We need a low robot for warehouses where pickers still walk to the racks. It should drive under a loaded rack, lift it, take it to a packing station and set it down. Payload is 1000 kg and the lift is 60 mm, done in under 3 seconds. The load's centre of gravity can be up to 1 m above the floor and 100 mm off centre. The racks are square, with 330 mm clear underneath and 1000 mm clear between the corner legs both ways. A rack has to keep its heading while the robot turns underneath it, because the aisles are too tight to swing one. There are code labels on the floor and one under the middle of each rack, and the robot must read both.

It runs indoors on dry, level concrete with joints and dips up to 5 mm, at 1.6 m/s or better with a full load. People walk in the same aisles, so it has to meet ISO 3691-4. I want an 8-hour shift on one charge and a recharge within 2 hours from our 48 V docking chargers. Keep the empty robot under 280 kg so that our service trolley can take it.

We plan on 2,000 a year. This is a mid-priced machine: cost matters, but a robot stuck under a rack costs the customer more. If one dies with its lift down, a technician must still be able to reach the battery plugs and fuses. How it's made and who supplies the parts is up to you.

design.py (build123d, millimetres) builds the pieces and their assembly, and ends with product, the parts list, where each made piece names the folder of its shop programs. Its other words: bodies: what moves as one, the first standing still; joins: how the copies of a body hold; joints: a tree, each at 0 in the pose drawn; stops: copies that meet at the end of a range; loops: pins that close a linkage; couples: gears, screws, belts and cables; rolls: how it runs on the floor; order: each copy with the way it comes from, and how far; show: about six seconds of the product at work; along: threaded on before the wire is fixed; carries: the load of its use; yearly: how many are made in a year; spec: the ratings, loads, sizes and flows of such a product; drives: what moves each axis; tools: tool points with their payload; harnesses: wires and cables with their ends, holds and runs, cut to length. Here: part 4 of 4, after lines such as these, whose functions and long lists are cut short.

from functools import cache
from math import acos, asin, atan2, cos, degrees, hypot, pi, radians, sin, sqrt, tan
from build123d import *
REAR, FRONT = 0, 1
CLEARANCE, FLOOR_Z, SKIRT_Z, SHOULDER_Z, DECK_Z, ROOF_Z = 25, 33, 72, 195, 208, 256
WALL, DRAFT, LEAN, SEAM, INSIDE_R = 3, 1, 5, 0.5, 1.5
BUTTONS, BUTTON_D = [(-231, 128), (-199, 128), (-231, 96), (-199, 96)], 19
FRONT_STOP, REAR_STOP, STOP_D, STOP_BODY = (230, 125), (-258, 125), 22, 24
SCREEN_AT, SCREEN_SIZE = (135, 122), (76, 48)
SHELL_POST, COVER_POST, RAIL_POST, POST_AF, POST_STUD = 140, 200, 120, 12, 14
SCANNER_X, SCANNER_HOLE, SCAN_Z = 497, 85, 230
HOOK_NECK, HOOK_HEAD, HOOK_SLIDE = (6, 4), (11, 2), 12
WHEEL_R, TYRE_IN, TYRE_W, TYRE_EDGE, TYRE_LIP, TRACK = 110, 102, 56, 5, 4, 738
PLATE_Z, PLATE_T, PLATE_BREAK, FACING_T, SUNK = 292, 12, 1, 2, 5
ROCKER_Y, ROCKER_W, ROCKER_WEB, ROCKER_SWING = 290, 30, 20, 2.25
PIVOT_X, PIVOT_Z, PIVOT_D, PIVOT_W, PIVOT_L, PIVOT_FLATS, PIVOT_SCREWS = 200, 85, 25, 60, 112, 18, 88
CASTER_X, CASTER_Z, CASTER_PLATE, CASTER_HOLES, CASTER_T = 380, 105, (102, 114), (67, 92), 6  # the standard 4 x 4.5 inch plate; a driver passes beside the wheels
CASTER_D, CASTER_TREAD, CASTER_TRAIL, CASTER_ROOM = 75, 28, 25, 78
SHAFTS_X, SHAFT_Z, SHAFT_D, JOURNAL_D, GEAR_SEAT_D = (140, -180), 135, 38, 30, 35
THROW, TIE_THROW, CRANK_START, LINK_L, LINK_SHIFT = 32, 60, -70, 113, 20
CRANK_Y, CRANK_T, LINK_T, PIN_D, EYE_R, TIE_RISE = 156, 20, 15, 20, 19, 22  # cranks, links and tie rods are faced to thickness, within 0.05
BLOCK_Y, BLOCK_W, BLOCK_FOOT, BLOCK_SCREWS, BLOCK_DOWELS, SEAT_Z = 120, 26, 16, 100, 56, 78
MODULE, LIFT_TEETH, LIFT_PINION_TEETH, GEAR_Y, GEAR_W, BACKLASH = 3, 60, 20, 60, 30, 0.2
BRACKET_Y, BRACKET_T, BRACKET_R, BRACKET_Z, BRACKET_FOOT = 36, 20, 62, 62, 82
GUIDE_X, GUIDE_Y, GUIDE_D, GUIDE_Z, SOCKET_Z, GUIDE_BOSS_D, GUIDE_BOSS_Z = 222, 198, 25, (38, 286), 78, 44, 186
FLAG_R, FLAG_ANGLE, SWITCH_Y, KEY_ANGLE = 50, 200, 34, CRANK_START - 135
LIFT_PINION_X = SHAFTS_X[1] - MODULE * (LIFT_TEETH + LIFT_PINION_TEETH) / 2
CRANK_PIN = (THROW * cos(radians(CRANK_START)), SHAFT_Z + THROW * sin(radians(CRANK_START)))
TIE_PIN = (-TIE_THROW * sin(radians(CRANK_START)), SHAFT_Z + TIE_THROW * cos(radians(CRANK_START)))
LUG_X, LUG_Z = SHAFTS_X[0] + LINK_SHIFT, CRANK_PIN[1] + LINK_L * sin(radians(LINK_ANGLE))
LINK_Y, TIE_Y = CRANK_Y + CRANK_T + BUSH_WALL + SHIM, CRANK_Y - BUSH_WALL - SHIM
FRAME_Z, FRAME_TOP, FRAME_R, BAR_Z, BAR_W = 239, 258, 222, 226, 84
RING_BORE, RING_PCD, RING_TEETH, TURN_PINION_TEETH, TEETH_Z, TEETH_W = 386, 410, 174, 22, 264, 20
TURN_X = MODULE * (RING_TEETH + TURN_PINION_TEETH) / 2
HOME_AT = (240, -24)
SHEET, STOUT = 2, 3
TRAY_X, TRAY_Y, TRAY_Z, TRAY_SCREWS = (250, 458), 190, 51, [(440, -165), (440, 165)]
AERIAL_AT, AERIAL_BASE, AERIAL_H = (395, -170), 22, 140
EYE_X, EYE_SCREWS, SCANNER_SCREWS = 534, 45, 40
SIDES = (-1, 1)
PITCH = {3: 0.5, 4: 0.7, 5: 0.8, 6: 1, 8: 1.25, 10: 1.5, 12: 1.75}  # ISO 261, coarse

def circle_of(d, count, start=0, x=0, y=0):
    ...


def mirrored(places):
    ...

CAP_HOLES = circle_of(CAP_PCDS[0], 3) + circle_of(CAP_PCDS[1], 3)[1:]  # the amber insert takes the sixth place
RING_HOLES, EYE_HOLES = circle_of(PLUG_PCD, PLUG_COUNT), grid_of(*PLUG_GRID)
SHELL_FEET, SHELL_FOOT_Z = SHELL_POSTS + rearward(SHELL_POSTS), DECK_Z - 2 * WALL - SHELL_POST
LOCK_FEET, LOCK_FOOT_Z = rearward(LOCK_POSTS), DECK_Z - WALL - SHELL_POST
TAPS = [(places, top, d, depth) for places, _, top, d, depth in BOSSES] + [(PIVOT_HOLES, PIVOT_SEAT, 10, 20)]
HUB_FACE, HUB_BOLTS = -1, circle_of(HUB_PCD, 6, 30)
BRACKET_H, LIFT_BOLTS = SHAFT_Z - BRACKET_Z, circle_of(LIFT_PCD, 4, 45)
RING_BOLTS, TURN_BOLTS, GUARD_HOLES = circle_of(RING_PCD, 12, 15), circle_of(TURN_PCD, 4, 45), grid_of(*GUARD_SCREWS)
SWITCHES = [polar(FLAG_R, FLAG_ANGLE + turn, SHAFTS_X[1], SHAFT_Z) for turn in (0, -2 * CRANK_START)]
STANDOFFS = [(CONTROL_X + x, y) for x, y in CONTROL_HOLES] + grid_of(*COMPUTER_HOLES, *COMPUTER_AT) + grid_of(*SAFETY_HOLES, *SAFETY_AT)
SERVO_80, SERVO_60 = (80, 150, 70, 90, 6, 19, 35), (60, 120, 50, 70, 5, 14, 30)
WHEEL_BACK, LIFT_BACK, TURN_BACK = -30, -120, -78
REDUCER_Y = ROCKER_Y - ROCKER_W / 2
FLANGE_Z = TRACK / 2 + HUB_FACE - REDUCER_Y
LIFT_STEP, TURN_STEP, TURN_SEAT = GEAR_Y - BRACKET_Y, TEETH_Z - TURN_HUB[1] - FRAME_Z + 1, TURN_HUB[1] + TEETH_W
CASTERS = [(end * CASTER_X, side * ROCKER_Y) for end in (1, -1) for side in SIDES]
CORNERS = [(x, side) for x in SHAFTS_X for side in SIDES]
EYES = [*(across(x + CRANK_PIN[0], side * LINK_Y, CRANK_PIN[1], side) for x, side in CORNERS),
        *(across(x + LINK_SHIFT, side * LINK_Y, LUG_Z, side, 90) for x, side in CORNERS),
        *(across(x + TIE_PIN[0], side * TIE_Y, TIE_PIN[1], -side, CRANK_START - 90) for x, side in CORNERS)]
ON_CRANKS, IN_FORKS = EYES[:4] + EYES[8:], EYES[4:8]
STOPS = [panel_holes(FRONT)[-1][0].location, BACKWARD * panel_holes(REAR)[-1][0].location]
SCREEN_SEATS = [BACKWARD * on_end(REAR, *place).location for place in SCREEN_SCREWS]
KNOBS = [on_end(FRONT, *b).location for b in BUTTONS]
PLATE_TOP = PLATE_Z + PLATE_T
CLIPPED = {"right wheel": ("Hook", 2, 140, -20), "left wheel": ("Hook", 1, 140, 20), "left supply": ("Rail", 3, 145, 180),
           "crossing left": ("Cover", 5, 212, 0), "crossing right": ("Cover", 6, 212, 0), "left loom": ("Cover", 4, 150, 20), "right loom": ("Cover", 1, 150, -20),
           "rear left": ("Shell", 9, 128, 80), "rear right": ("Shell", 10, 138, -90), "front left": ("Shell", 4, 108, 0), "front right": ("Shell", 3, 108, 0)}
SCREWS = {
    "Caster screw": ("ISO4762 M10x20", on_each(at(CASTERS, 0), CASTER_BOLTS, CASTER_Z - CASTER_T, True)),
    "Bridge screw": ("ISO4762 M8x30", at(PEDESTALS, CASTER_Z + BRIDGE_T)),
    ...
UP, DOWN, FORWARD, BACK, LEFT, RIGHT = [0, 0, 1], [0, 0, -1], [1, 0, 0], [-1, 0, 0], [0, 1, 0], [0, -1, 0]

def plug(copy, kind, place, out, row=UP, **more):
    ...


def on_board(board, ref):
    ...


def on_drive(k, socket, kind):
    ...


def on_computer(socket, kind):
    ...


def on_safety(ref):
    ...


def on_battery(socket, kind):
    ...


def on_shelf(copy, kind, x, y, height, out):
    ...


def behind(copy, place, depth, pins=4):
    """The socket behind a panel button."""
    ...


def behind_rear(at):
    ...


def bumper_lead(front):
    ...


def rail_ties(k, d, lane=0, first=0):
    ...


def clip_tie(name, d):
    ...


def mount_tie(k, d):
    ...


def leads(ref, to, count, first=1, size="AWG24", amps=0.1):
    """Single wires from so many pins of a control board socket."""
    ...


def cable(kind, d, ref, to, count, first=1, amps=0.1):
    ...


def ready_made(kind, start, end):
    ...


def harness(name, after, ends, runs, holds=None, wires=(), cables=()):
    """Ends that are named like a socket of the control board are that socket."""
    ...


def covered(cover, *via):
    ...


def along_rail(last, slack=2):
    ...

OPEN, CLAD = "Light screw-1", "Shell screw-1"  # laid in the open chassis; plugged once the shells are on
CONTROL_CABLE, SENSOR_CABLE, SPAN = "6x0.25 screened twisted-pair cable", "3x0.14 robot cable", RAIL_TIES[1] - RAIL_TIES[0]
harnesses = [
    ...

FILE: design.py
    harness("Right loom", OPEN,
            {"drive": on_drive(1, "control", "Micro-Fit 2x5"), "battery": on_battery("data", "JST XH 4"), "bumper": bumper_lead(REAR),
             "screen": plug("Screen-1", "JST XH 4", behind_rear(SCREEN_AT), FORWARD)},
            [["J2", 100, "front"], ["J5", 110, "front"], covered("braid", "front", 215, [330, -212, 180], "t4"), along_rail(0), covered("tape", "t1", 205, [-168, -285, 178], "drive"),
             covered("twisted", "t0", 205, [-300, -236, 198], [-380, -228, 178], "battery"),
             covered("tape", "t0", 168, "bridge", 81, "rear", 172, [-510, -225, 125], [-528, -170, 122], "screen"),
             covered("twisted", "rear", 270, [-510, -225, 105], [-535, -150, 55], "floor", 82, "bumper")],
            {"front": clip_tie("right loom", 9), "bridge": mount_tie(5, 5), "rear": clip_tie("rear right", 5), "floor": mount_tie(1, 3), **rail_ties(1, 9)},
            leads("J5", "battery", 4) + leads("J5", "screen", 4, 5, amps=0.2) + leads("J5", "bumper", 2, 9) + leads("J2", "drive", 10)[6:],
            [cable(CONTROL_CABLE, 5, "J2", "drive", 6, amps=1)]),
    harness("Middle loom", OPEN,
            {"floor": plug("Code camera-1", "USB-C", (26, 0, SEAT_Z + 22), FORWARD, LEFT), "rack": plug("Code camera-2", "USB-C", (26, 0, BAR_Z - 22), FORWARD, LEFT),
             "floor in": on_computer("floor", "USB-A"), "rack in": on_computer("rack", "USB-A"),
             **{name: plug(f"Proximity switch-{k}", "lead", (x, GEAR_Y - 49.5, z), RIGHT) for k, (name, (x, z)) in enumerate(zip(("low", "high"), SWITCHES), 1)},
             "home": plug("Proximity switch-3", "lead", (*HOME_AT, TEETH_Z - 41.5), DOWN, FORWARD)},
            [["low", 158, [-215, -45, 100], "t1"], ["high", 178, [-120, -40, 100], "t2"], along_rail(1), ["home", 108, [225, -45, 200], "ring", 153, "bar"],
             ["rack", 125, [80, -35, 210], "bar"], covered("braid", "bar", 335, [-80, -66, 200], [-100, -66, 150], [-60, -66, 96], "t2"), ["floor", 192, [140, -45, 92], "t4"],
             ["t4", 175, [245, -70, 120], [250, -70, 160], "floor in"], ["t4", 160, [245, -80, 120], [250, -95, 160], "rack in"], ["t4", 175, [255, -44, 88], [335, -44, 95], "J13"]],
            {"ring": mount_tie(2, 3), "bar": mount_tie(3, 7), **rail_ties(3, 9, 0, 1)}, [],
            [ready_made("USB cable", "floor", "floor in"), ready_made("USB cable", "rack", "rack in"),
             *(cable(SENSOR_CABLE, 3, "J13", name, 3, 3 * k + 1, 0.02) for k, name in enumerate(("low", "high", "home")))]),
    harness("Front left loom", OPEN, {"light": on_board("Left light", "J1"), "stop": behind("Stop button-1", STOPS[0], STOP_BODY)},
            [covered("tape", "J6", 112, "y", 85, "stop"), covered("twisted", "J11", 95, "y", 90, "post", 105, "light")],
            {"y": {"at": [455, 155, 108], "along": [0.3, 0.95, 0]}, "post": clip_tie("front left", 4)},
            leads("J6", "stop", 4) + leads("J11", "light", 3)),
    harness("Front right loom", OPEN,
            {"light": on_board("Right light", "J1"), **{f"b{k}": behind(c, KNOBS[k], 28, 2 if k else 4) for k, c in enumerate(["Start button-1", "Push button-1", "Push button-2", "Push button-3"])}},
            [covered("twisted", "J10", 95, "y", 90, "post", 105, "light"), ["J12", 120, "y"], ["y", 100, "b0"], ["y", 80, "b1"], ["y", 100, "b2"], ["y", 85, "b3"]],
            {"y": {"at": [455, -155, 108], "along": [0.3, -0.95, 0]}, "post": clip_tie("front right", 4)},
            leads("J10", "light", 3) + leads("J12", "b0", 4) + [w for k in (1, 2, 3) for w in leads("J12", f"b{k}", 2, 3 + 2 * k)]),
    harness("Front bumper", OPEN, {"bumper": bumper_lead(FRONT)}, [["J8", 110, [470, -10, 85], "floor", 55, "bumper"]], {"floor": mount_tie(4, 3)}, leads("J8", "bumper", 2)),
    harness("Scanner supply", OPEN, {"scanner": on_shelf("Laser scanner-1", "lead", SCANNER_X - 23, 14, 14, BACK)}, [["J9", 120, "scanner"]],
            cables=[cable("6x0.14 cable", 4.5, "J9", "scanner", 6, amps=0.15)]),
    harness("Scanner data", OPEN, {"scanner": on_shelf("Laser scanner-1", "M8 4", SCANNER_X - 23, -14, 14, BACK), "in": on_computer("scanner", "RJ45")},
            [["scanner", 210, [350, -85, 175], "in"]], cables=[ready_made("Cat5e cable", "scanner", "in")]),
    harness("Depth camera", OPEN, {"eye": on_shelf("Depth camera-1", "USB-C", EYE_X, -45, 12.5, RIGHT), "in": on_computer("depth", "USB-A")},
            [["eye", 280, [505, -95, 162], [350, -65, 158], "in"]], cables=[ready_made("USB cable", "eye", "in")]),
    harness("Computer", OPEN, {"in": on_computer("control", "Micro-Fit 2x2")}, [covered("twisted", "J4", 140, [335, -98, 125], [312, -125, 132], "in")], wires=leads("J4", "in", 4, amps=1.2)),
    harness("Safety inputs", OPEN, {"in": on_safety("J15")}, [covered("tape", "J15", 150, [345, 72, 122], [295, 104, 130], "in")], wires=leads("J15", "in", 12)),
    harness("Safety outputs", OPEN, {"out": on_safety("J16")}, [covered("tape", "J16", 140, [348, 42, 110], [298, 76, 128], "out")], wires=leads("J16", "out", 14)),
    harness("Antenna", OPEN, {"rod": plug("Antenna-1", "lead", (AERIAL_AT[0] - AERIAL_BASE / 2, AERIAL_AT[1], TRAY_Z + SHEET + 7), BACK), "in": on_computer("aerial", "SMA")},
            [["rod", 175, [335, -166, 85], [292, -150, 138], "in"]], cables=[{"kind": "RG174 coax", "d": 2.8, "from": "rod", "to": "in", "amps": 0.1}]),
]

# ---------------------------------------------------------------- Product

def copies(name, last, first=1):
    return [f"{name}-{k}" for k in range(first, last + 1)]


def batch(name, size, k):
    """The k-th set of so many copies, from 1."""
    return copies(name, size * k, size * (k - 1) + 1)


def every(name):
    return copies(name, len(SCREWS[name][1]))


def threads(places, d, start, end, male=False, pitch=None):
    return [{"male": male, "d": d, "pitch": pitch or PITCH[d], "from": [x, y, start], "to": [x, y, end]} for x, y in places]


def bought(name, finish, material, grams, **more):
    return {"bought": name, "finish": finish, "material": material, "grams": grams, **more}


def motor_threads(servo, back):
    return threads(circle_of(servo[3], 4, 45), servo[4], back, back + 13)


ORANGE, BLACK, PAINT, RUBBER = "#f08a2e plastic", "#1f2426 plastic", "#1f2426 paint", "#22282a rubber"
IRON, S355, ALU, SHEET_ALU, SHEET_STEEL = "ductile iron", "structural steel S355", "aluminium 6061-T6", "aluminium 5052-H32", "galvanised steel DX51D"
CRMO, CASE_STEEL, PROFILE_ALU = "alloy steel 42CrMo4", "case-hardening steel 16MnCr5", "aluminium 6063-T6"
MADE = {
    "Chassis": (IRON, PAINT), "Front shell": ("PC-ABS", ORANGE), "Rear shell": ("PC-ABS", ORANGE), "Front panel": ("ABS", BLACK), "Rear panel": ("ABS", BLACK),
    "Camera window": ("PC", "#14181c plastic"), "Front cover": ("ABS", BLACK), "Rear cover": ("ABS", BLACK),
    "Front bumper": ("foam", RUBBER), "Rear bumper": ("foam", RUBBER), "Light lens": ("PC", "#19f03c plastic"),
    "Right light board": ("FR4", "white"), "Left light board": ("FR4", "white"), "Control board": ("FR4", "green"), "Power board": ("FR4", "green"),
    "Shell post": (ALU, "aluminium"), "Cover post": (ALU, "aluminium"), "Rail post": (ALU, "aluminium"), "Cable rail": (SHEET_STEEL, "zinc steel"),
    "Rocker": (IRON, "dark grey paint"), "Pivot pin": (CRMO, "steel"), "Caster bridge": (S355, "zinc steel"), "Wheel hub": (IRON, PAINT),
    "Tyre": ("TPU", "#c4cfb4 plastic"), "Wheel cap": ("ABS", BLACK), "Amber insert": ("PC", "#f0aa28 plastic"),
    "Bearing block": (IRON, "dark grey paint"), "Cross shaft": (CRMO, "blackened steel"), "Shaft spacer": (S355, "blackened steel"),
    "Shaft cap": (S355, "blackened steel"), "Crank": (CRMO, "blackened steel"), "Lift link": (S355, "blackened steel"), "Tie rod": (S355, "blackened steel"), "Link pin": (CASE_STEEL, "steel"),
    "Lift gear": (CRMO, "blackened steel"), "Lift pinion": (CASE_STEEL, "steel"), "Turn pinion": (CASE_STEEL, "steel"), "Lift bracket": (IRON, "dark grey paint"),
    "Switch bracket": (SHEET_STEEL, "zinc steel"), "Guide post": ("steel C45", "steel"), "Lift frame": ("aluminium A356", PAINT),
    "Gear guard": ("PP", BLACK), "Camera bezel": ("ABS", "#394449 plastic"), "Lift plate": (ALU, PAINT),
    "Top facing": ("rubber NBR", "#2c3436 rubber"), "Facing plug": ("rubber NBR", "#2c3436 rubber"), "Rating plate": (SHEET_ALU, "aluminium"),
    "Sensor bracket": (SHEET_STEEL, "zinc steel"), "Electronics tray": (SHEET_ALU, "aluminium"),
    "Battery tray": (SHEET_STEEL, "zinc steel"), "Battery strap": (SHEET_STEEL, "zinc steel"),
    "Rocker keeper": (S355, "zinc steel"), "Hook post": (ALU, "aluminium"), "Charge bracket": ("mild steel S235", "zinc steel"),
    "Front bumper rail": (PROFILE_ALU, PAINT), "Rear bumper rail": (PROFILE_ALU, PAINT), "Wheel liner": ("PP", BLACK),
}
MOTOR_750 = "servo motor 48 V 750 W, frame 80, 2.39 N m, 3000 rpm (3500 at most), with 24 V 3.2 N m brake (4 N m at most) and absolute safety encoder"
MOTOR_400 = "servo motor 48 V 400 W, frame 60, 1.27 N m, 3000 rpm, with 24 V 1.3 N m brake and absolute encoder"
WHEEL_GEARBOX = "two-stage planetary reducer 20:1, 120 N m, flange output on tapered roller bearings, lip seal"
LIFT_GEARBOX = "two-stage planetary reducer 64:1, size 120, 140 N m, output on tapered roller bearings for 6 kN"
TURN_GEARBOX = "two-stage planetary reducer 40:1, size 80, 110 N m, output on tapered roller bearings for 3 kN"
CASTER, BEARING = "twin-wheel swivel castor 75 x 28 mm, polyurethane, 500 kg", "ball bearing 6206-2RS C3, 30 x 62 x 16"
SLEWING = "four-point ball slewing bearing 386 x 528 x 34, sealed, 174 teeth module 3"
BUTTON, STOP = "push button switch 19 mm, 24 V 2 A", "emergency stop button 22 mm, short body, two opening contacts, 24 V 3 A"
PANEL_THREAD = lambda d, start, end, male: threads([(0, 0)], d - 0.2, start, end, male, 1)

pieces = {name: {"folder": name.lower().replace(" ", "_"), "material": material, "finish": finish} for name, (material, finish) in MADE.items()}
pieces["Chassis"]["threads"] = [t for places, top, d, depth in TAPS for t in threads(places, d, top, top - depth if depth else CLEARANCE)]
for name, length in (("Shell post", SHELL_POST), ("Cover post", COVER_POST), ("Rail post", RAIL_POST)):
    pieces[name]["threads"] = threads([(0, 0)], 8, -2.5, -POST_STUD, True) + threads([(0, 0)], 4, length, length - 11)
pieces["Hook post"]["threads"] = pieces["Cover post"]["threads"][:1]
pieces |= {name: {"bought": standard, **({"finish": "blackened steel"} if standard.startswith("ISO10642") else {})} for name, (standard, _) in SCREWS.items()}
pieces |= {
    "Servo motor": bought(MOTOR_750, "black paint", "aluminium", 2500), "Servo rotor": bought(MOTOR_750, "steel", "steel", 800),
    "Turn motor": bought(MOTOR_400, "black paint", "aluminium", 1300), "Turn rotor": bought(MOTOR_400, "steel", "steel", 350),
    "Wheel reducer": bought(WHEEL_GEARBOX, "blackened steel", "steel", 2900, threads=motor_threads(SERVO_80, WHEEL_BACK)),
    "Wheel reducer sun": bought(WHEEL_GEARBOX, "steel", "steel", 170),
    "Wheel reducer output": bought(WHEEL_GEARBOX, "steel", "steel", 1700, threads=threads(HUB_BOLTS, 8, FLANGE_Z, FLANGE_Z - 14)),
    "Lift reducer": bought(LIFT_GEARBOX, "blackened steel", "steel", 6900, threads=motor_threads(SERVO_80, LIFT_BACK) + threads(LIFT_BOLTS, 10, 0, -20)),
    "Lift reducer sun": bought(LIFT_GEARBOX, "steel", "steel", 170),
    "Lift reducer output": bought(LIFT_GEARBOX, "steel", "steel", 900, threads=threads([(0, 0)], 8, LIFT_STEP + GEAR_W - 0.3, LIFT_STEP + GEAR_W - 20.3)),
    "Turn reducer": bought(TURN_GEARBOX, "blackened steel", "steel", 1900, threads=motor_threads(SERVO_60, TURN_BACK) + threads(TURN_BOLTS, 6, 0, -12)),
    "Turn reducer sun": bought(TURN_GEARBOX, "steel", "steel", 100),
    "Turn reducer output": bought(TURN_GEARBOX, "steel", "steel", 300, threads=threads([(0, 0)], 6, TURN_STEP + TURN_SEAT - 0.3, TURN_STEP + TURN_SEAT - 15.3)),
    "Caster plate": bought(CASTER, "zinc steel", "steel", 600), "Caster fork": bought(CASTER, "zinc steel", "steel", 650),
    "Caster wheels": bought(CASTER, "#b5482e plastic", "polyurethane on steel", 850),
    "Bearing outer ring": bought(BEARING, "steel", "steel", 130), "Bearing inner ring": bought(BEARING, "steel", "steel", 70),
    "Slewing inner ring": bought(SLEWING, "blackened steel", "steel", 8000),
    "Slewing gear ring": bought(SLEWING, "blackened steel", "steel", 10800, threads=threads(RING_HOLES, 8, PLATE_Z, PLATE_Z - 18)),
    "Pivot bush": bought("PTFE-lined flanged bush 25 x 28 x 21.5, ISO 3547", "bronze", "bronze", 25),
    "Link bush": bought("PTFE-lined flanged bush 20 x 23 x 16.5, ISO 3547", "bronze", "bronze", 15),
    "Guide bush": bought("PTFE-lined bush 25 x 28 x 30, ISO 3547", "bronze", "bronze", 29),
    "Support washer": bought("support washer DIN 988 S 20 x 28 x 2", "steel", "spring steel", 5),
    "Circlip": bought("circlip DIN 471 20 x 1.2", "blackened steel", "spring steel", 1.4, flexible=True),
    "Crank key": bought("parallel key DIN 6885 A 8 x 7 x 18", "steel", "steel", 7), "Gear key": bought("parallel key DIN 6885 A 10 x 8 x 36", "steel", "steel", 21),
    "Lift pinion washer": bought("shaft end washer 9 x 34 x 3", "zinc steel", "steel", 20), "Turn pinion washer": bought("shaft end washer 6.6 x 28 x 2", "zinc steel", "steel", 9),
    "Buffer": bought("rubber buffer 20 x 15 with steel M6 stud", "black rubber", "rubber", 12, threads=threads([(0, 0)], 6, 0, -10, True)),
    "Dowel": {"bought": "ISO2338 6x16"}, "Standoff": {"bought": "STANDOFF M3x8"}, "Switch nut": {"bought": "ISO4035 M8x1"}, "Screen nut": {"bought": "ISO10511 M4"},
    "Antenna nut": {"bought": "ISO4032 M6"},
    "Proximity switch": bought("inductive proximity sensor M8, range 2 mm, PNP, 24 V", "steel", "stainless steel", 20, threads=threads([(0, 0)], 8, 0, -36, True, 1)),
    "Code camera": bought("code-reading camera with ring light, USB 5 V 3 W", "black paint", "aluminium", 160),
    "Laser scanner": bought("safety laser scanner 24 V 4 W, PL d, two OSSD outputs, two field sets, Ethernet", "#14181c plastic", "PC", 230, threads=threads(mirrored([(0, SCANNER_SCREWS / 2)]), 3, 0, 7)),
    "Depth camera": bought("stereo depth camera 90 x 25 x 24, USB 5 V 3 W", "aluminium", "aluminium", 75, threads=threads(mirrored([(0, EYE_SCREWS / 2)]), 3, 0, 7)),
    "Vision computer": bought("fanless vision computer 24 V 20 W with Wi-Fi and CAN", "aluminium", "aluminium", 380),
    "Antenna": bought("Wi-Fi rod antenna 2.4 and 5 GHz with steel M6 stud and SMA lead", BLACK, "ABS", 35, threads=threads([(0, 0)], 6, 0, -9, True)),
    "Safety controller": bought("safety controller 24 V 3 W, PL e, for stop buttons, scanner and two 8.2 k edges, with timed 24 V outputs", "yellow paint", "aluminium", 260),
    "Contactor": bought("DC contactor 80 V 100 A for board mounting, magnetic blow-out, mirror contact, coil 24 V 3 W", BLACK, "PBT-GF30", 140),
    "Servo drive": bought("two-axis servo drive 48 V, 2 x 20 A (60 A peak), CANopen, safe stop 1, safe torque off, safely limited speed, safe direction, brake outputs with a 24 V release input", "aluminium", "aluminium", 650),
    "Battery": bought("LiFePO4 battery pack 48 V 36 Ah with protection board (BMS), 60 A slow fuse, thermistors, CAN and a remote on/off input", "#2a4f8f paint", "steel", 17000),
    "Battery pad": bought("self-adhesive EPDM foam tape 38 x 6, 370 long", RUBBER, "foam", 11),
    "Start button": bought(BUTTON + ", latching, blue lamp", "#1440ff plastic", "aluminium", 16, threads=PANEL_THREAD(BUTTON_D, 0, -16, True)),
    "Push button": bought(BUTTON, BLACK, "aluminium", 15, threads=PANEL_THREAD(BUTTON_D, 0, -16, True)),
    "Button nut": bought("panel nut M19 x 1", "steel", "brass", 3, threads=PANEL_THREAD(BUTTON_D, 0, 3, False)),
    "Stop button": bought(STOP, "red plastic", "PA6", 35, threads=PANEL_THREAD(STOP_D, 0, -16, True)),
    "Stop button nut": bought("panel nut M22 x 1", BLACK, "PA6", 2, threads=PANEL_THREAD(STOP_D, 0, 4, False)),
    "Tie mount": bought("self-adhesive cable tie mount 19 x 19", "white plastic", "PA6", 1),
    "Post clip": bought("spring clip for 14 mm rod, with cable tie saddle", BLACK, "PA6", 1.5),
    "Charge socket": bought("docking charge socket 60 V 30 A, with funnel", BLACK, "PA6", 160),
    "Screen": bought("2.8 inch serial display module 5 V, panel mount", "#14181c plastic", "ABS", 70),
    "Front bumper switch": bought("ribbon switch 14 x 5, 1000 long, closes at 15 N, 24 V, with 8.2 k end resistor", "yellow plastic", "PVC", 80),
    "Rear bumper switch": bought("ribbon switch 14 x 5, 1040 long, closes at 15 N, 24 V, with 8.2 k end resistor", "yellow plastic", "PVC", 85),
}

HANDS = ((1, -1, "right"), (2, 1, "left"))
QUARTERS = ("front right", "front left", "rear right", "rear left")


def hinge(name, on, moves, place, axis, **more):
    return {"name": name, "type": "hinge", "on": on, "moves": moves, "at": list(place), "axis": axis, **more}


def washers_of(pin):
    """The washers on both sides of the eye; a fork has none."""
    return [f"Support washer-{k + n}" for k, eye in enumerate(ON_CRANKS, 1) if eye is EYES[pin - 1] for n in (0, len(ON_CRANKS))]


def pinned(*numbers):
    return [c for k in numbers for c in (f"Link pin-{k}", f"Circlip-{k}", *washers_of(k))] + [f"Snug screw-{k - 4}" for k in numbers if k > 4]


def on_shaft(k):
    return [f"Cross shaft-{k}", *(c for name in ("Bearing inner ring", "Shaft spacer", "Crank key", "Crank", "Shaft cap", "Shaft screw") for c in batch(name, 2, k)), *pinned(2 * k - 1, 2 * k, 2 * k + 7, 2 * k + 8)]


bodies = {
    "chassis": ["Chassis-1"],
    "front shaft": on_shaft(1),
    "rear shaft": on_shaft(2) + ["Gear key-1", "Lift gear-1", "Flag screw-1", *every("Dog screw")],
    "lift pinion": ["Lift reducer output-1", "Lift pinion-1", "Lift pinion washer-1", "Lift pinion screw-1"],
    "lift rotor": ["Servo rotor-3", "Lift reducer sun-1"],
    "lift frame": ["Lift frame-1", *copies("Guide bush", 4), *pinned(5, 6, 7, 8), "Turn reducer-1", "Turn motor-1", "Gear guard-1", "Slewing inner ring-1", "Camera bezel-1",
                   "Code camera-2", *batch("Camera screw", 2, 2), "Proximity switch-3", "Switch nut-5", "Switch nut-6", "Tie mount-2", "Tie mount-3",
                   *(c for name in ("Turn reducer", "Turn motor", "Guard", "Ring", "Bezel") for c in every(name + " screw"))],
    "turn pinion": ["Turn reducer output-1", "Turn pinion-1", "Turn pinion washer-1", "Turn pinion screw-1"],
    "turn rotor": ["Turn rotor-1", "Turn reducer sun-1"],
    "plate": ["Slewing gear ring-1", "Lift plate-1", "Top facing-1", "Rating plate-1", *copies("Facing plug", 16), *every("Plate screw")],
}
STROKE = 2 * THROW * sin(radians(-CRANK_START))  # the cranks end it, between two limit switches
joints = [
    hinge("lift crank", "chassis", "rear shaft", (SHAFTS_X[1], 0, SHAFT_Z), RIGHT, range=[0, -2 * CRANK_START]),
    hinge("front crank", "chassis", "front shaft", (SHAFTS_X[0], 0, SHAFT_Z), RIGHT),
    {"name": "lift", "type": "slide", "on": "chassis", "moves": "lift frame", "at": [GUIDE_X, GUIDE_Y, GUIDE_BOSS_Z + 17], "axis": UP, "range": [0, round(STROKE + 0.01, 2)]},
    hinge("lift pinion", "chassis", "lift pinion", (LIFT_PINION_X, 0, SHAFT_Z), RIGHT),
    hinge("lift rotor", "chassis", "lift rotor", (LIFT_PINION_X, BRACKET_Y + LIFT_BACK, SHAFT_Z), RIGHT),
    hinge("turntable", "lift frame", "plate", (0, 0, TEETH_Z + 12), UP),
    hinge("turn pinion", "lift frame", "turn pinion", (TURN_X, 0, FRAME_Z), UP),
    hinge("turn rotor", "lift frame", "turn rotor", (TURN_X, 0, FRAME_Z + TURN_BACK), UP),
]
couples = [
    {"follows": "lift pinion", "drive": "lift crank", "ratio": -LIFT_TEETH / LIFT_PINION_TEETH, "between": ["Lift pinion-1", "Lift gear-1"]},
    {"follows": "lift rotor", "drive": "lift pinion", "ratio": 64, "between": ["Lift reducer sun-1", "Lift reducer output-1"], "unit": True},
    {"follows": "turn pinion", "drive": "turntable", "ratio": -RING_TEETH / TURN_PINION_TEETH, "between": ["Turn pinion-1", "Slewing gear ring-1"]},
    {"follows": "turn rotor", "drive": "turn pinion", "ratio": 40, "between": ["Turn reducer sun-1", "Turn reducer output-1"], "unit": True},
]
# Rated: motor times ratio, less losses; 1000 kg ask 333 N m of the cranks. Peaks are the drives' current limits, set to what keys and reducers bear
drives = [
    {"joint": "lift crank", "by": ["Servo motor-3", "Servo rotor-3"], "rated": 400, "peak": 500, "speed": 90, "brake": True},
    {"joint": "turntable", "by": ["Turn motor-1", "Turn rotor-1"], "rated": 300, "peak": 340, "speed": 45, "brake": True},
]
loops, stops = [], []
for k, side, hand in HANDS:
    rocker, wheel, rotor, rod = f"{hand} rocker", f"{hand} wheel", f"{hand} rotor", f"{hand} tie rod"
    bodies[rocker] = [f"Rocker-{k}", *batch("Pivot bush", 2, k), f"Wheel reducer-{k}", f"Servo motor-{k}", f"Caster plate-{k}",
                      *batch("Reducer screw", 6, k), *batch("Motor screw", 4, k), *batch("Caster screw", 4, k)]
    bodies[wheel] = [*(f"{name}-{k}" for name in ("Wheel reducer output", "Wheel hub", "Tyre", "Wheel cap", "Amber insert")),
                     *batch("Wheel screw", 6, k), *batch("Cap screw", len(CAP_HOLES), k)]
    bodies[rotor] = [f"Servo rotor-{k}", f"Wheel reducer sun-{k}"]
    bodies[rod] = [f"Tie rod-{k}", f"Link bush-{8 + k}", f"Link bush-{10 + k}"]
    joints += [hinge(rocker, "chassis", rocker, (PIVOT_X, side * ROCKER_Y, PIVOT_Z), LEFT, range=[-ROCKER_SWING, ROCKER_SWING], holds_by="load"),
               hinge(wheel, rocker, wheel, (0, side * TRACK / 2, WHEEL_R), LEFT),
               hinge(rotor, rocker, rotor, (0, side * (REDUCER_Y + WHEEL_BACK), WHEEL_R), LEFT),
               hinge(rod, "rear shaft", rod, (SHAFTS_X[1] + TIE_PIN[0], side * (TIE_Y - LINK_T / 2), TIE_PIN[1]), RIGHT)]
    loops.append({"between": [rod, "front shaft"], "at": [SHAFTS_X[0] + TIE_PIN[0], side * (TIE_Y - LINK_T / 2), TIE_PIN[1]], "axis": RIGHT})
    stops += [{"joint": rocker, "at": end * ROCKER_SWING, "between": [f"Rocker-{k}", buffer]} for end, buffer in zip(SIDES, (f"Buffer-{k}", f"Buffer-{k + 2}"))]
    couples.append({"follows": rotor, "drive": wheel, "ratio": 20, "between": [f"Wheel reducer sun-{k}", f"Wheel reducer output-{k}"], "unit": True})
    drives.append({"joint": wheel, "by": [f"Servo motor-{k}", f"Servo rotor-{k}"], "rated": 45, "peak": 100, "speed": 940, "brake": True})
for k, (quarter, (x, y), (shaft_x, side)) in enumerate(zip(QUARTERS, CASTERS, CORNERS), 1):
    fork, roller, link = f"{quarter} swivel", f"{quarter} caster", f"{quarter} link"
    bodies |= {fork: [f"Caster fork-{k}"], roller: [f"Caster wheels-{k}"], link: [f"Lift link-{k}", f"Link bush-{k}", f"Link bush-{4 + k}"]}
    joints += [hinge(fork, quarter.split()[1] + " rocker" if x > 0 else "chassis", fork, (x, y, CASTER_Z - 12), UP),
               hinge(roller, fork, roller, (x - CASTER_TRAIL, y, CASTER_D / 2), LEFT),
               hinge(link, quarter.split()[0] + " shaft", link, (shaft_x + CRANK_PIN[0], side * (LINK_Y + LINK_T / 2), CRANK_PIN[1]), RIGHT)]
    loops.append({"between": [link, "lift frame"], "at": [shaft_x + LINK_SHIFT, side * (LINK_Y + LINK_T / 2), LUG_Z], "axis": RIGHT})

joins = [
    *([c, "Chassis-1", "press"] for c in copies("Guide post", 4) + copies("Dowel", 10)),
    *([c, "Lift frame-1", "press"] for c in copies("Guide bush", 4)),
    *([c, "Electronics tray-1", "press"] for c in copies("Standoff", len(STANDOFFS))),
    *([c, f"Rocker-{k}", "press"] for k in (1, 2) for c in batch("Pivot bush", 2, k)),
    *([f"Link bush-{k + n}", f"Lift link-{k}", "press"] for k in (1, 2, 3, 4) for n in (0, 4)),
    *([f"Link bush-{k + n}", f"Tie rod-{k}", "press"] for k in (1, 2) for n in (8, 10)),
    *([c, f"Cross shaft-{k}", "press"] for k in (1, 2) for name in ("Bearing inner ring", "Crank") for c in batch(name, 2, k)),
    ["Lift gear-1", "Cross shaft-2", "press"],
    *([f"Link pin-{k}", f"Crank-{k}", "press"] for k in (1, 2, 3, 4)),
    *([f"Circlip-{k}", f"Link pin-{k}", "snap"] for k in range(1, 13)),
    *([f"Tyre-{k}", f"Wheel hub-{k}", "overmould"] for k in (1, 2)),
    *([f"Amber insert-{k}", f"Wheel cap-{k}", "glue"] for k in (1, 2)),
    *([c, "Lift plate-1", "glue"] for c in ("Top facing-1", "Rating plate-1")),
    *([c, "Lift plate-1", "press"] for c in copies("Facing plug", 16)),
    *(join for end in ("Front", "Rear") for join in ([f"{end} bumper-1", f"{end} bumper rail-1", "snap"], [f"{end} bumper switch-1", f"{end} bumper rail-1", "glue"])),
    *([f"Tie mount-{k}", "Lift frame-1" if k in (2, 3) else "Chassis-1", "glue"] for k in (1, 2, 3, 4)),
    *([f"Tie mount-{4 + k}", f"Caster bridge-{k}", "glue"] for k in (1, 2)),
    *([f"Post clip-{n}", f"{kind} post-{k}", "clamp"] for n, (kind, k, *_) in enumerate(CLIPPED.values(), 1)),
    ["Camera window-1", "Front shell-1", "glue"], ["Battery pad-1", "Battery strap-1", "glue"], ["Contactor-1", "Power board-1", "solder"],
]


def put(what, way=UP, travel=60):
    return {"put": [what] if isinstance(what, str) else list(what), "from": list(way), "travel": travel}


def group(name, first, *steps):
    return {"group": name, "steps": [{"put": [first]}, *steps]}


def caster_steps(k):
    return put([f"Caster {part}-{k}" for part in ("plate", "fork", "wheels")], DOWN), put(batch("Caster screw", 4, k), DOWN, 22)


def shaft_steps(k):
    """A cross shaft with its blocks, cranks and links, built on the bench."""
    keyway = [cos(radians(KEY_ANGLE)), 0, sin(radians(KEY_ANGLE))]
    aside, steps = [], [put("Gear key-1", keyway), put("Lift gear-1", LEFT, 130), put("Flag screw-1", RIGHT, 20), put(every("Dog screw"), LEFT, 30)] if k == 2 else []
    for n, side in zip((2 * k - 1, 2 * k), SIDES):
        out, inward = [0, side, 0], [0, -side, 0]
        aside += [group(f"block {n}", f"Bearing block-{n}", put([f"Bearing outer ring-{n}", f"Bearing inner ring-{n}"], out)),
                  group(f"link {n}", f"Lift link-{n}", put([f"Link bush-{n}", f"Link bush-{n + 4}"], inward)),
                  group(f"crank {n}", f"Crank-{n}", put(f"Link pin-{n}", inward), put(f"Snug screw-{n + 4}", out))]
        steps += [put(f"@block {n}", out, 80), put(f"Shaft spacer-{n}", out), put(f"Crank key-{n}", keyway, 20), put(f"@crank {n}", out),
                  put(f"Shaft cap-{n}", out), put(f"Shaft screw-{n}", out),
                  put(washers_of(n)[0], out), put(f"@link {n}", out), put(washers_of(n)[1], out), put(f"Circlip-{n}", out, 6)]
    return [*aside, group(f"shaft {k}", f"Cross shaft-{k}", *steps), put(f"@shaft {k}", UP, 260), put(batch("Block screw", 4, k), UP, 32)]


def side_steps(k, side):
    """Rear caster, rocker with its drive, liner and wheel of one side. The tyre is formed on the hub and not pushed on"""
    out, inward = [0, side, 0], [0, -side, 0]
    return [group(f"rear caster {k}", f"Caster bridge-{k}", *caster_steps(k + 2)), put(f"@rear caster {k}", UP, 150), put(batch("Bridge screw", 4, k)),
            group(f"rocker {k}", f"Rocker-{k}", put(f"Pivot bush-{2 * k - 1}", RIGHT), put(f"Pivot bush-{2 * k}", LEFT), put(f"Pivot pin-{k}", out, 100),
                  put([f"Wheel reducer{part}-{k}" for part in ("", " sun", " output")], inward, 110), put(batch("Reducer screw", 6, k), inward),
                  put([f"Servo motor-{k}", f"Servo rotor-{k}"], inward), put(batch("Motor screw", 4, k), inward), *caster_steps(k)),
            put(f"@rocker {k}", UP, 300), put(batch("Pivot screw", 2, k)),
            group(f"keeper {k}", f"Rocker keeper-{k}", put(f"Buffer-{k + 2}", DOWN)), put(f"@keeper {k}", UP, 100), put(batch("Keeper screw", 2, k)),
            put(f"Wheel liner-{k}", UP, 200), put(batch("Liner screw", 2, k)),
            group(f"wheel {k}", f"Wheel hub-{k}", put(f"Tyre-{k}", out)), put(f"@wheel {k}", out, 80), put(batch("Wheel screw", 6, k), out),
            put(f"Wheel cap-{k}", out), put(batch("Cap screw", len(CAP_HOLES), k), out), put(f"Amber insert-{k}", out)]


def panel_steps(copy, nut_copy, place):
    way = Plane(place).z_dir
    return put(copy, tuple(way)), put(nut_copy, tuple(-way))


order = [
    {"put": ["Chassis-1"]}, put(copies("Guide post", 4)), put(copies("Dowel", 10)), put(copies("Buffer", 2)),
    *(step for k, side, _ in HANDS for step in side_steps(k, side)),
    put("Code camera-1"), put(batch("Camera screw", 2, 1)), put("Cable rail-3"), put(batch("Rail screw", 2, 3)), put(["Tie mount-1", *copies("Tie mount", 6, 4)]),
    group("lift drive", "Lift bracket-1", put(["Lift reducer-1", "Lift reducer sun-1", "Lift reducer output-1"], RIGHT), put(every("Lift reducer screw"), LEFT),
          put(["Servo motor-3", "Servo rotor-3"], RIGHT), put(batch("Motor screw", 4, 3), RIGHT)),
    put("@lift drive", UP, 240), put(copies("Block screw", 10, 9)),

    group("limit switches", "Switch bracket-1", put(copies("Proximity switch", 2), RIGHT), put(copies("Switch nut", 2), LEFT), put(copies("Switch nut", 4, 3), RIGHT)),
    put("@limit switches", UP, 150), put(every("Switch bracket screw")),
    *shaft_steps(1), *shaft_steps(2),
    put("Lift pinion-1", LEFT, 35), put("Lift pinion washer-1", LEFT, 10), put("Lift pinion screw-1", LEFT, 20),
    *(step for k, side, _ in HANDS for step in (
        group(f"tie rod {k}", f"Tie rod-{k}", put([f"Link bush-{8 + k}", f"Link bush-{10 + k}"], [0, side, 0])), put(f"@tie rod {k}", UP, 100),
        *(step for n in (8 + k, 10 + k) for step in (put(washers_of(n)[0]), put(f"Link pin-{n}", [0, side, 0], 46),
                                                     put(washers_of(n)[1], [0, -side, 0], 8), put(f"Circlip-{n}", [0, -side, 0], 6))))),
    group("lift frame", "Lift frame-1", put(copies("Guide bush", 4), DOWN), put("Code camera-2", DOWN), put(batch("Camera screw", 2, 2), DOWN),
          put(["Turn reducer-1", "Turn reducer sun-1", "Turn reducer output-1"], DOWN), put(every("Turn reducer screw")),
          put(["Turn motor-1", "Turn rotor-1"], DOWN), put(every("Turn motor screw"), DOWN), put("Proximity switch-3", DOWN), put("Switch nut-6"), put("Switch nut-5", DOWN),
          put(["Tie mount-2", "Tie mount-3"], DOWN), *(put([f"Snug screw-{k}", f"Snug screw-{k + 2}"], [0, -side, 0], 20) for k, side, _ in HANDS)),
    put("@lift frame", UP, 250),
    *(step for k, side, _ in HANDS for step in (
        *({"put": [f"Link pin-{n + k}"], "path": [[0, -46 * side, 0], [450 * end, 0, 0]]} for n, end in ((4, 1), (6, -1))),
        put([f"Circlip-{4 + k}", f"Circlip-{6 + k}"], [0, side, 0], 6))),
    group("electronics", "Electronics tray-1", put(copies("Standoff", len(STANDOFFS)), DOWN), put(["Control board-1", "Vision computer-1", "Safety controller-1"]),
          put(copies("Board screw", len(STANDOFFS))), put("Antenna-1"), put("Antenna nut-1", DOWN)),
    {"put": ["@electronics"], "path": [[0, 0, 40], [340, 0, 0]]}, put(batch("Tray screw", 2, 1)),
    group("sensors", "Sensor bracket-1", put("Depth camera-1"), put("Laser scanner-1"), put(every("Sensor screw"), DOWN)),
    put("@sensors"), put(batch("Tray screw", 2, 2)),
    group("power", "Power board-1", put("Contactor-1")), {"put": ["@power"], "path": [[0, 0, 60], [-10, 0, 0], [0, 0, 140]]}, put(every("Board screw")[len(STANDOFFS):]),
    put("Charge bracket-1"), put(every("Charge bracket screw")), put(copies("Servo drive", 2)), put(every("Drive screw")),
    put("Battery tray-1"), put("Battery-1", UP, 180), group("strap", "Battery strap-1", put("Battery pad-1", DOWN, 180)), put("@strap", UP, 180), put(every("Strap screw")),
    put(copies("Shell post", len(SHELL_FEET + LOCK_FEET))), put(copies("Cover post", 6)), put(copies("Hook post", 2)), put(copies("Rail post", 4)), put(copies("Post clip", len(CLIPPED)), UP, 120),
    put(copies("Cable rail", 2), UP, 120), put(copies("Rail screw", 4)),
    *(step for end, out in (("Front", FORWARD), ("Rear", BACK)) for step in (
        group(f"{end} edge", f"{end} bumper rail-1", put(f"{end} bumper switch-1", out, 250), put(f"{end} bumper-1", out, 250)), put(f"@{end} edge", UP, 250))),
    put(every("Bumper screw")),
    put(copies("Light lens", 2)), put(["Right light board-1", "Left light board-1"]), put(every("Light screw")),
    group("front panel", "Front panel-1", *panel_steps("Stop button-1", "Stop button nut-1", STOPS[0]),
          *(step for k, c in enumerate(["Start button-1", *copies("Push button", 3)]) for step in panel_steps(c, f"Button nut-{k + 1}", KNOBS[k]))),
    group("front shell", "Front shell-1", put("Camera window-1", FORWARD), put("@front panel", FORWARD, 130), put(batch("Panel screw", 4, 1), BACK)),
    group("rear panel", "Rear panel-1", *panel_steps("Stop button-2", "Stop button nut-2", STOPS[1]), put("Screen-1", BACK),
          *(step for k, seat in enumerate(SCREEN_SEATS, 1) for step in panel_steps(f"Screen screw-{k}", f"Screen nut-{k}", seat))),
    group("rear shell", "Rear shell-1", put("@rear panel", BACK, 130), put(batch("Panel screw", 4, 2), FORWARD)),
    put("@front shell", UP, 230), put("@rear shell", UP, 230), put(every("Shell screw")), put("Charge socket-1", BACK), put(every("Socket screw"), BACK),
    put("Gear guard-1", UP, 100), put(every("Guard screw")), put(["Slewing inner ring-1", "Slewing gear ring-1"]), put(every("Ring screw")),
    put("Turn pinion-1"), put("Turn pinion washer-1"), put("Turn pinion screw-1"), put("Camera bezel-1"), put(every("Bezel screw")),
    put("Front cover-1", UP, 230),
    {"put": ["Rear cover-1"], "turn": {"at": [-100, 0, DECK_Z - WALL], "axis": LEFT, "angle": 0.8}, "path": [[-HOOK_SLIDE, 0, 0], [0, 0, 230]]}, put(every("Cover screw")),
    put("Lift plate-1"), put(every("Plate screw")), put("Rating plate-1"), put("Top facing-1"), put(copies("Facing plug", 16)),
]

product = {
    "name": "Latent lifting mobile robot, 1000 kg",
    "yearly": 2000,
    "pieces": pieces, "bodies": bodies, "joins": joins, "joints": joints, "loops": loops, "stops": stops, "couples": couples, "drives": drives,
    "tools": [{"on": "Lift plate-1", "at": [0, 0, PLATE_TOP + FACING_T], "payload_kg": 1000}],
    "carries": [{"on": ["Lift plate-1"], "newtons": 9810}],
    "rolls": {"along": FORWARD, "wheels": [[f"{hand} wheel", f"Tyre-{k}"] for k, _, hand in HANDS] + [[f"{q} caster", f"Caster wheels-{k}"] for k, q in enumerate(QUARTERS, 1)]},
    "order": order,
    "harnesses": harnesses,
    "show": [{"move": {"roll": 500}, "seconds": 1.2}, {"light": True, "seconds": 0.3}, {"move": {"lift crank": -2 * CRANK_START}, "seconds": 1.5},
             {"move": {"turntable": 180}, "seconds": 2}, {"move": {"roll": 0}, "seconds": 1.2}, {"move": {"lift crank": 0}, "seconds": 1.3}],
    "spec": {"size": [1180, 806, 306], "grams": 250000, "volts": 48, "run_hours": 8,
             "work": [{"drive": "lift crank", "by": "motor", "out": "lift", "travel": 60, "newtons": 9810, "rated": 1000 * drives[0]["rated"]}]},
}
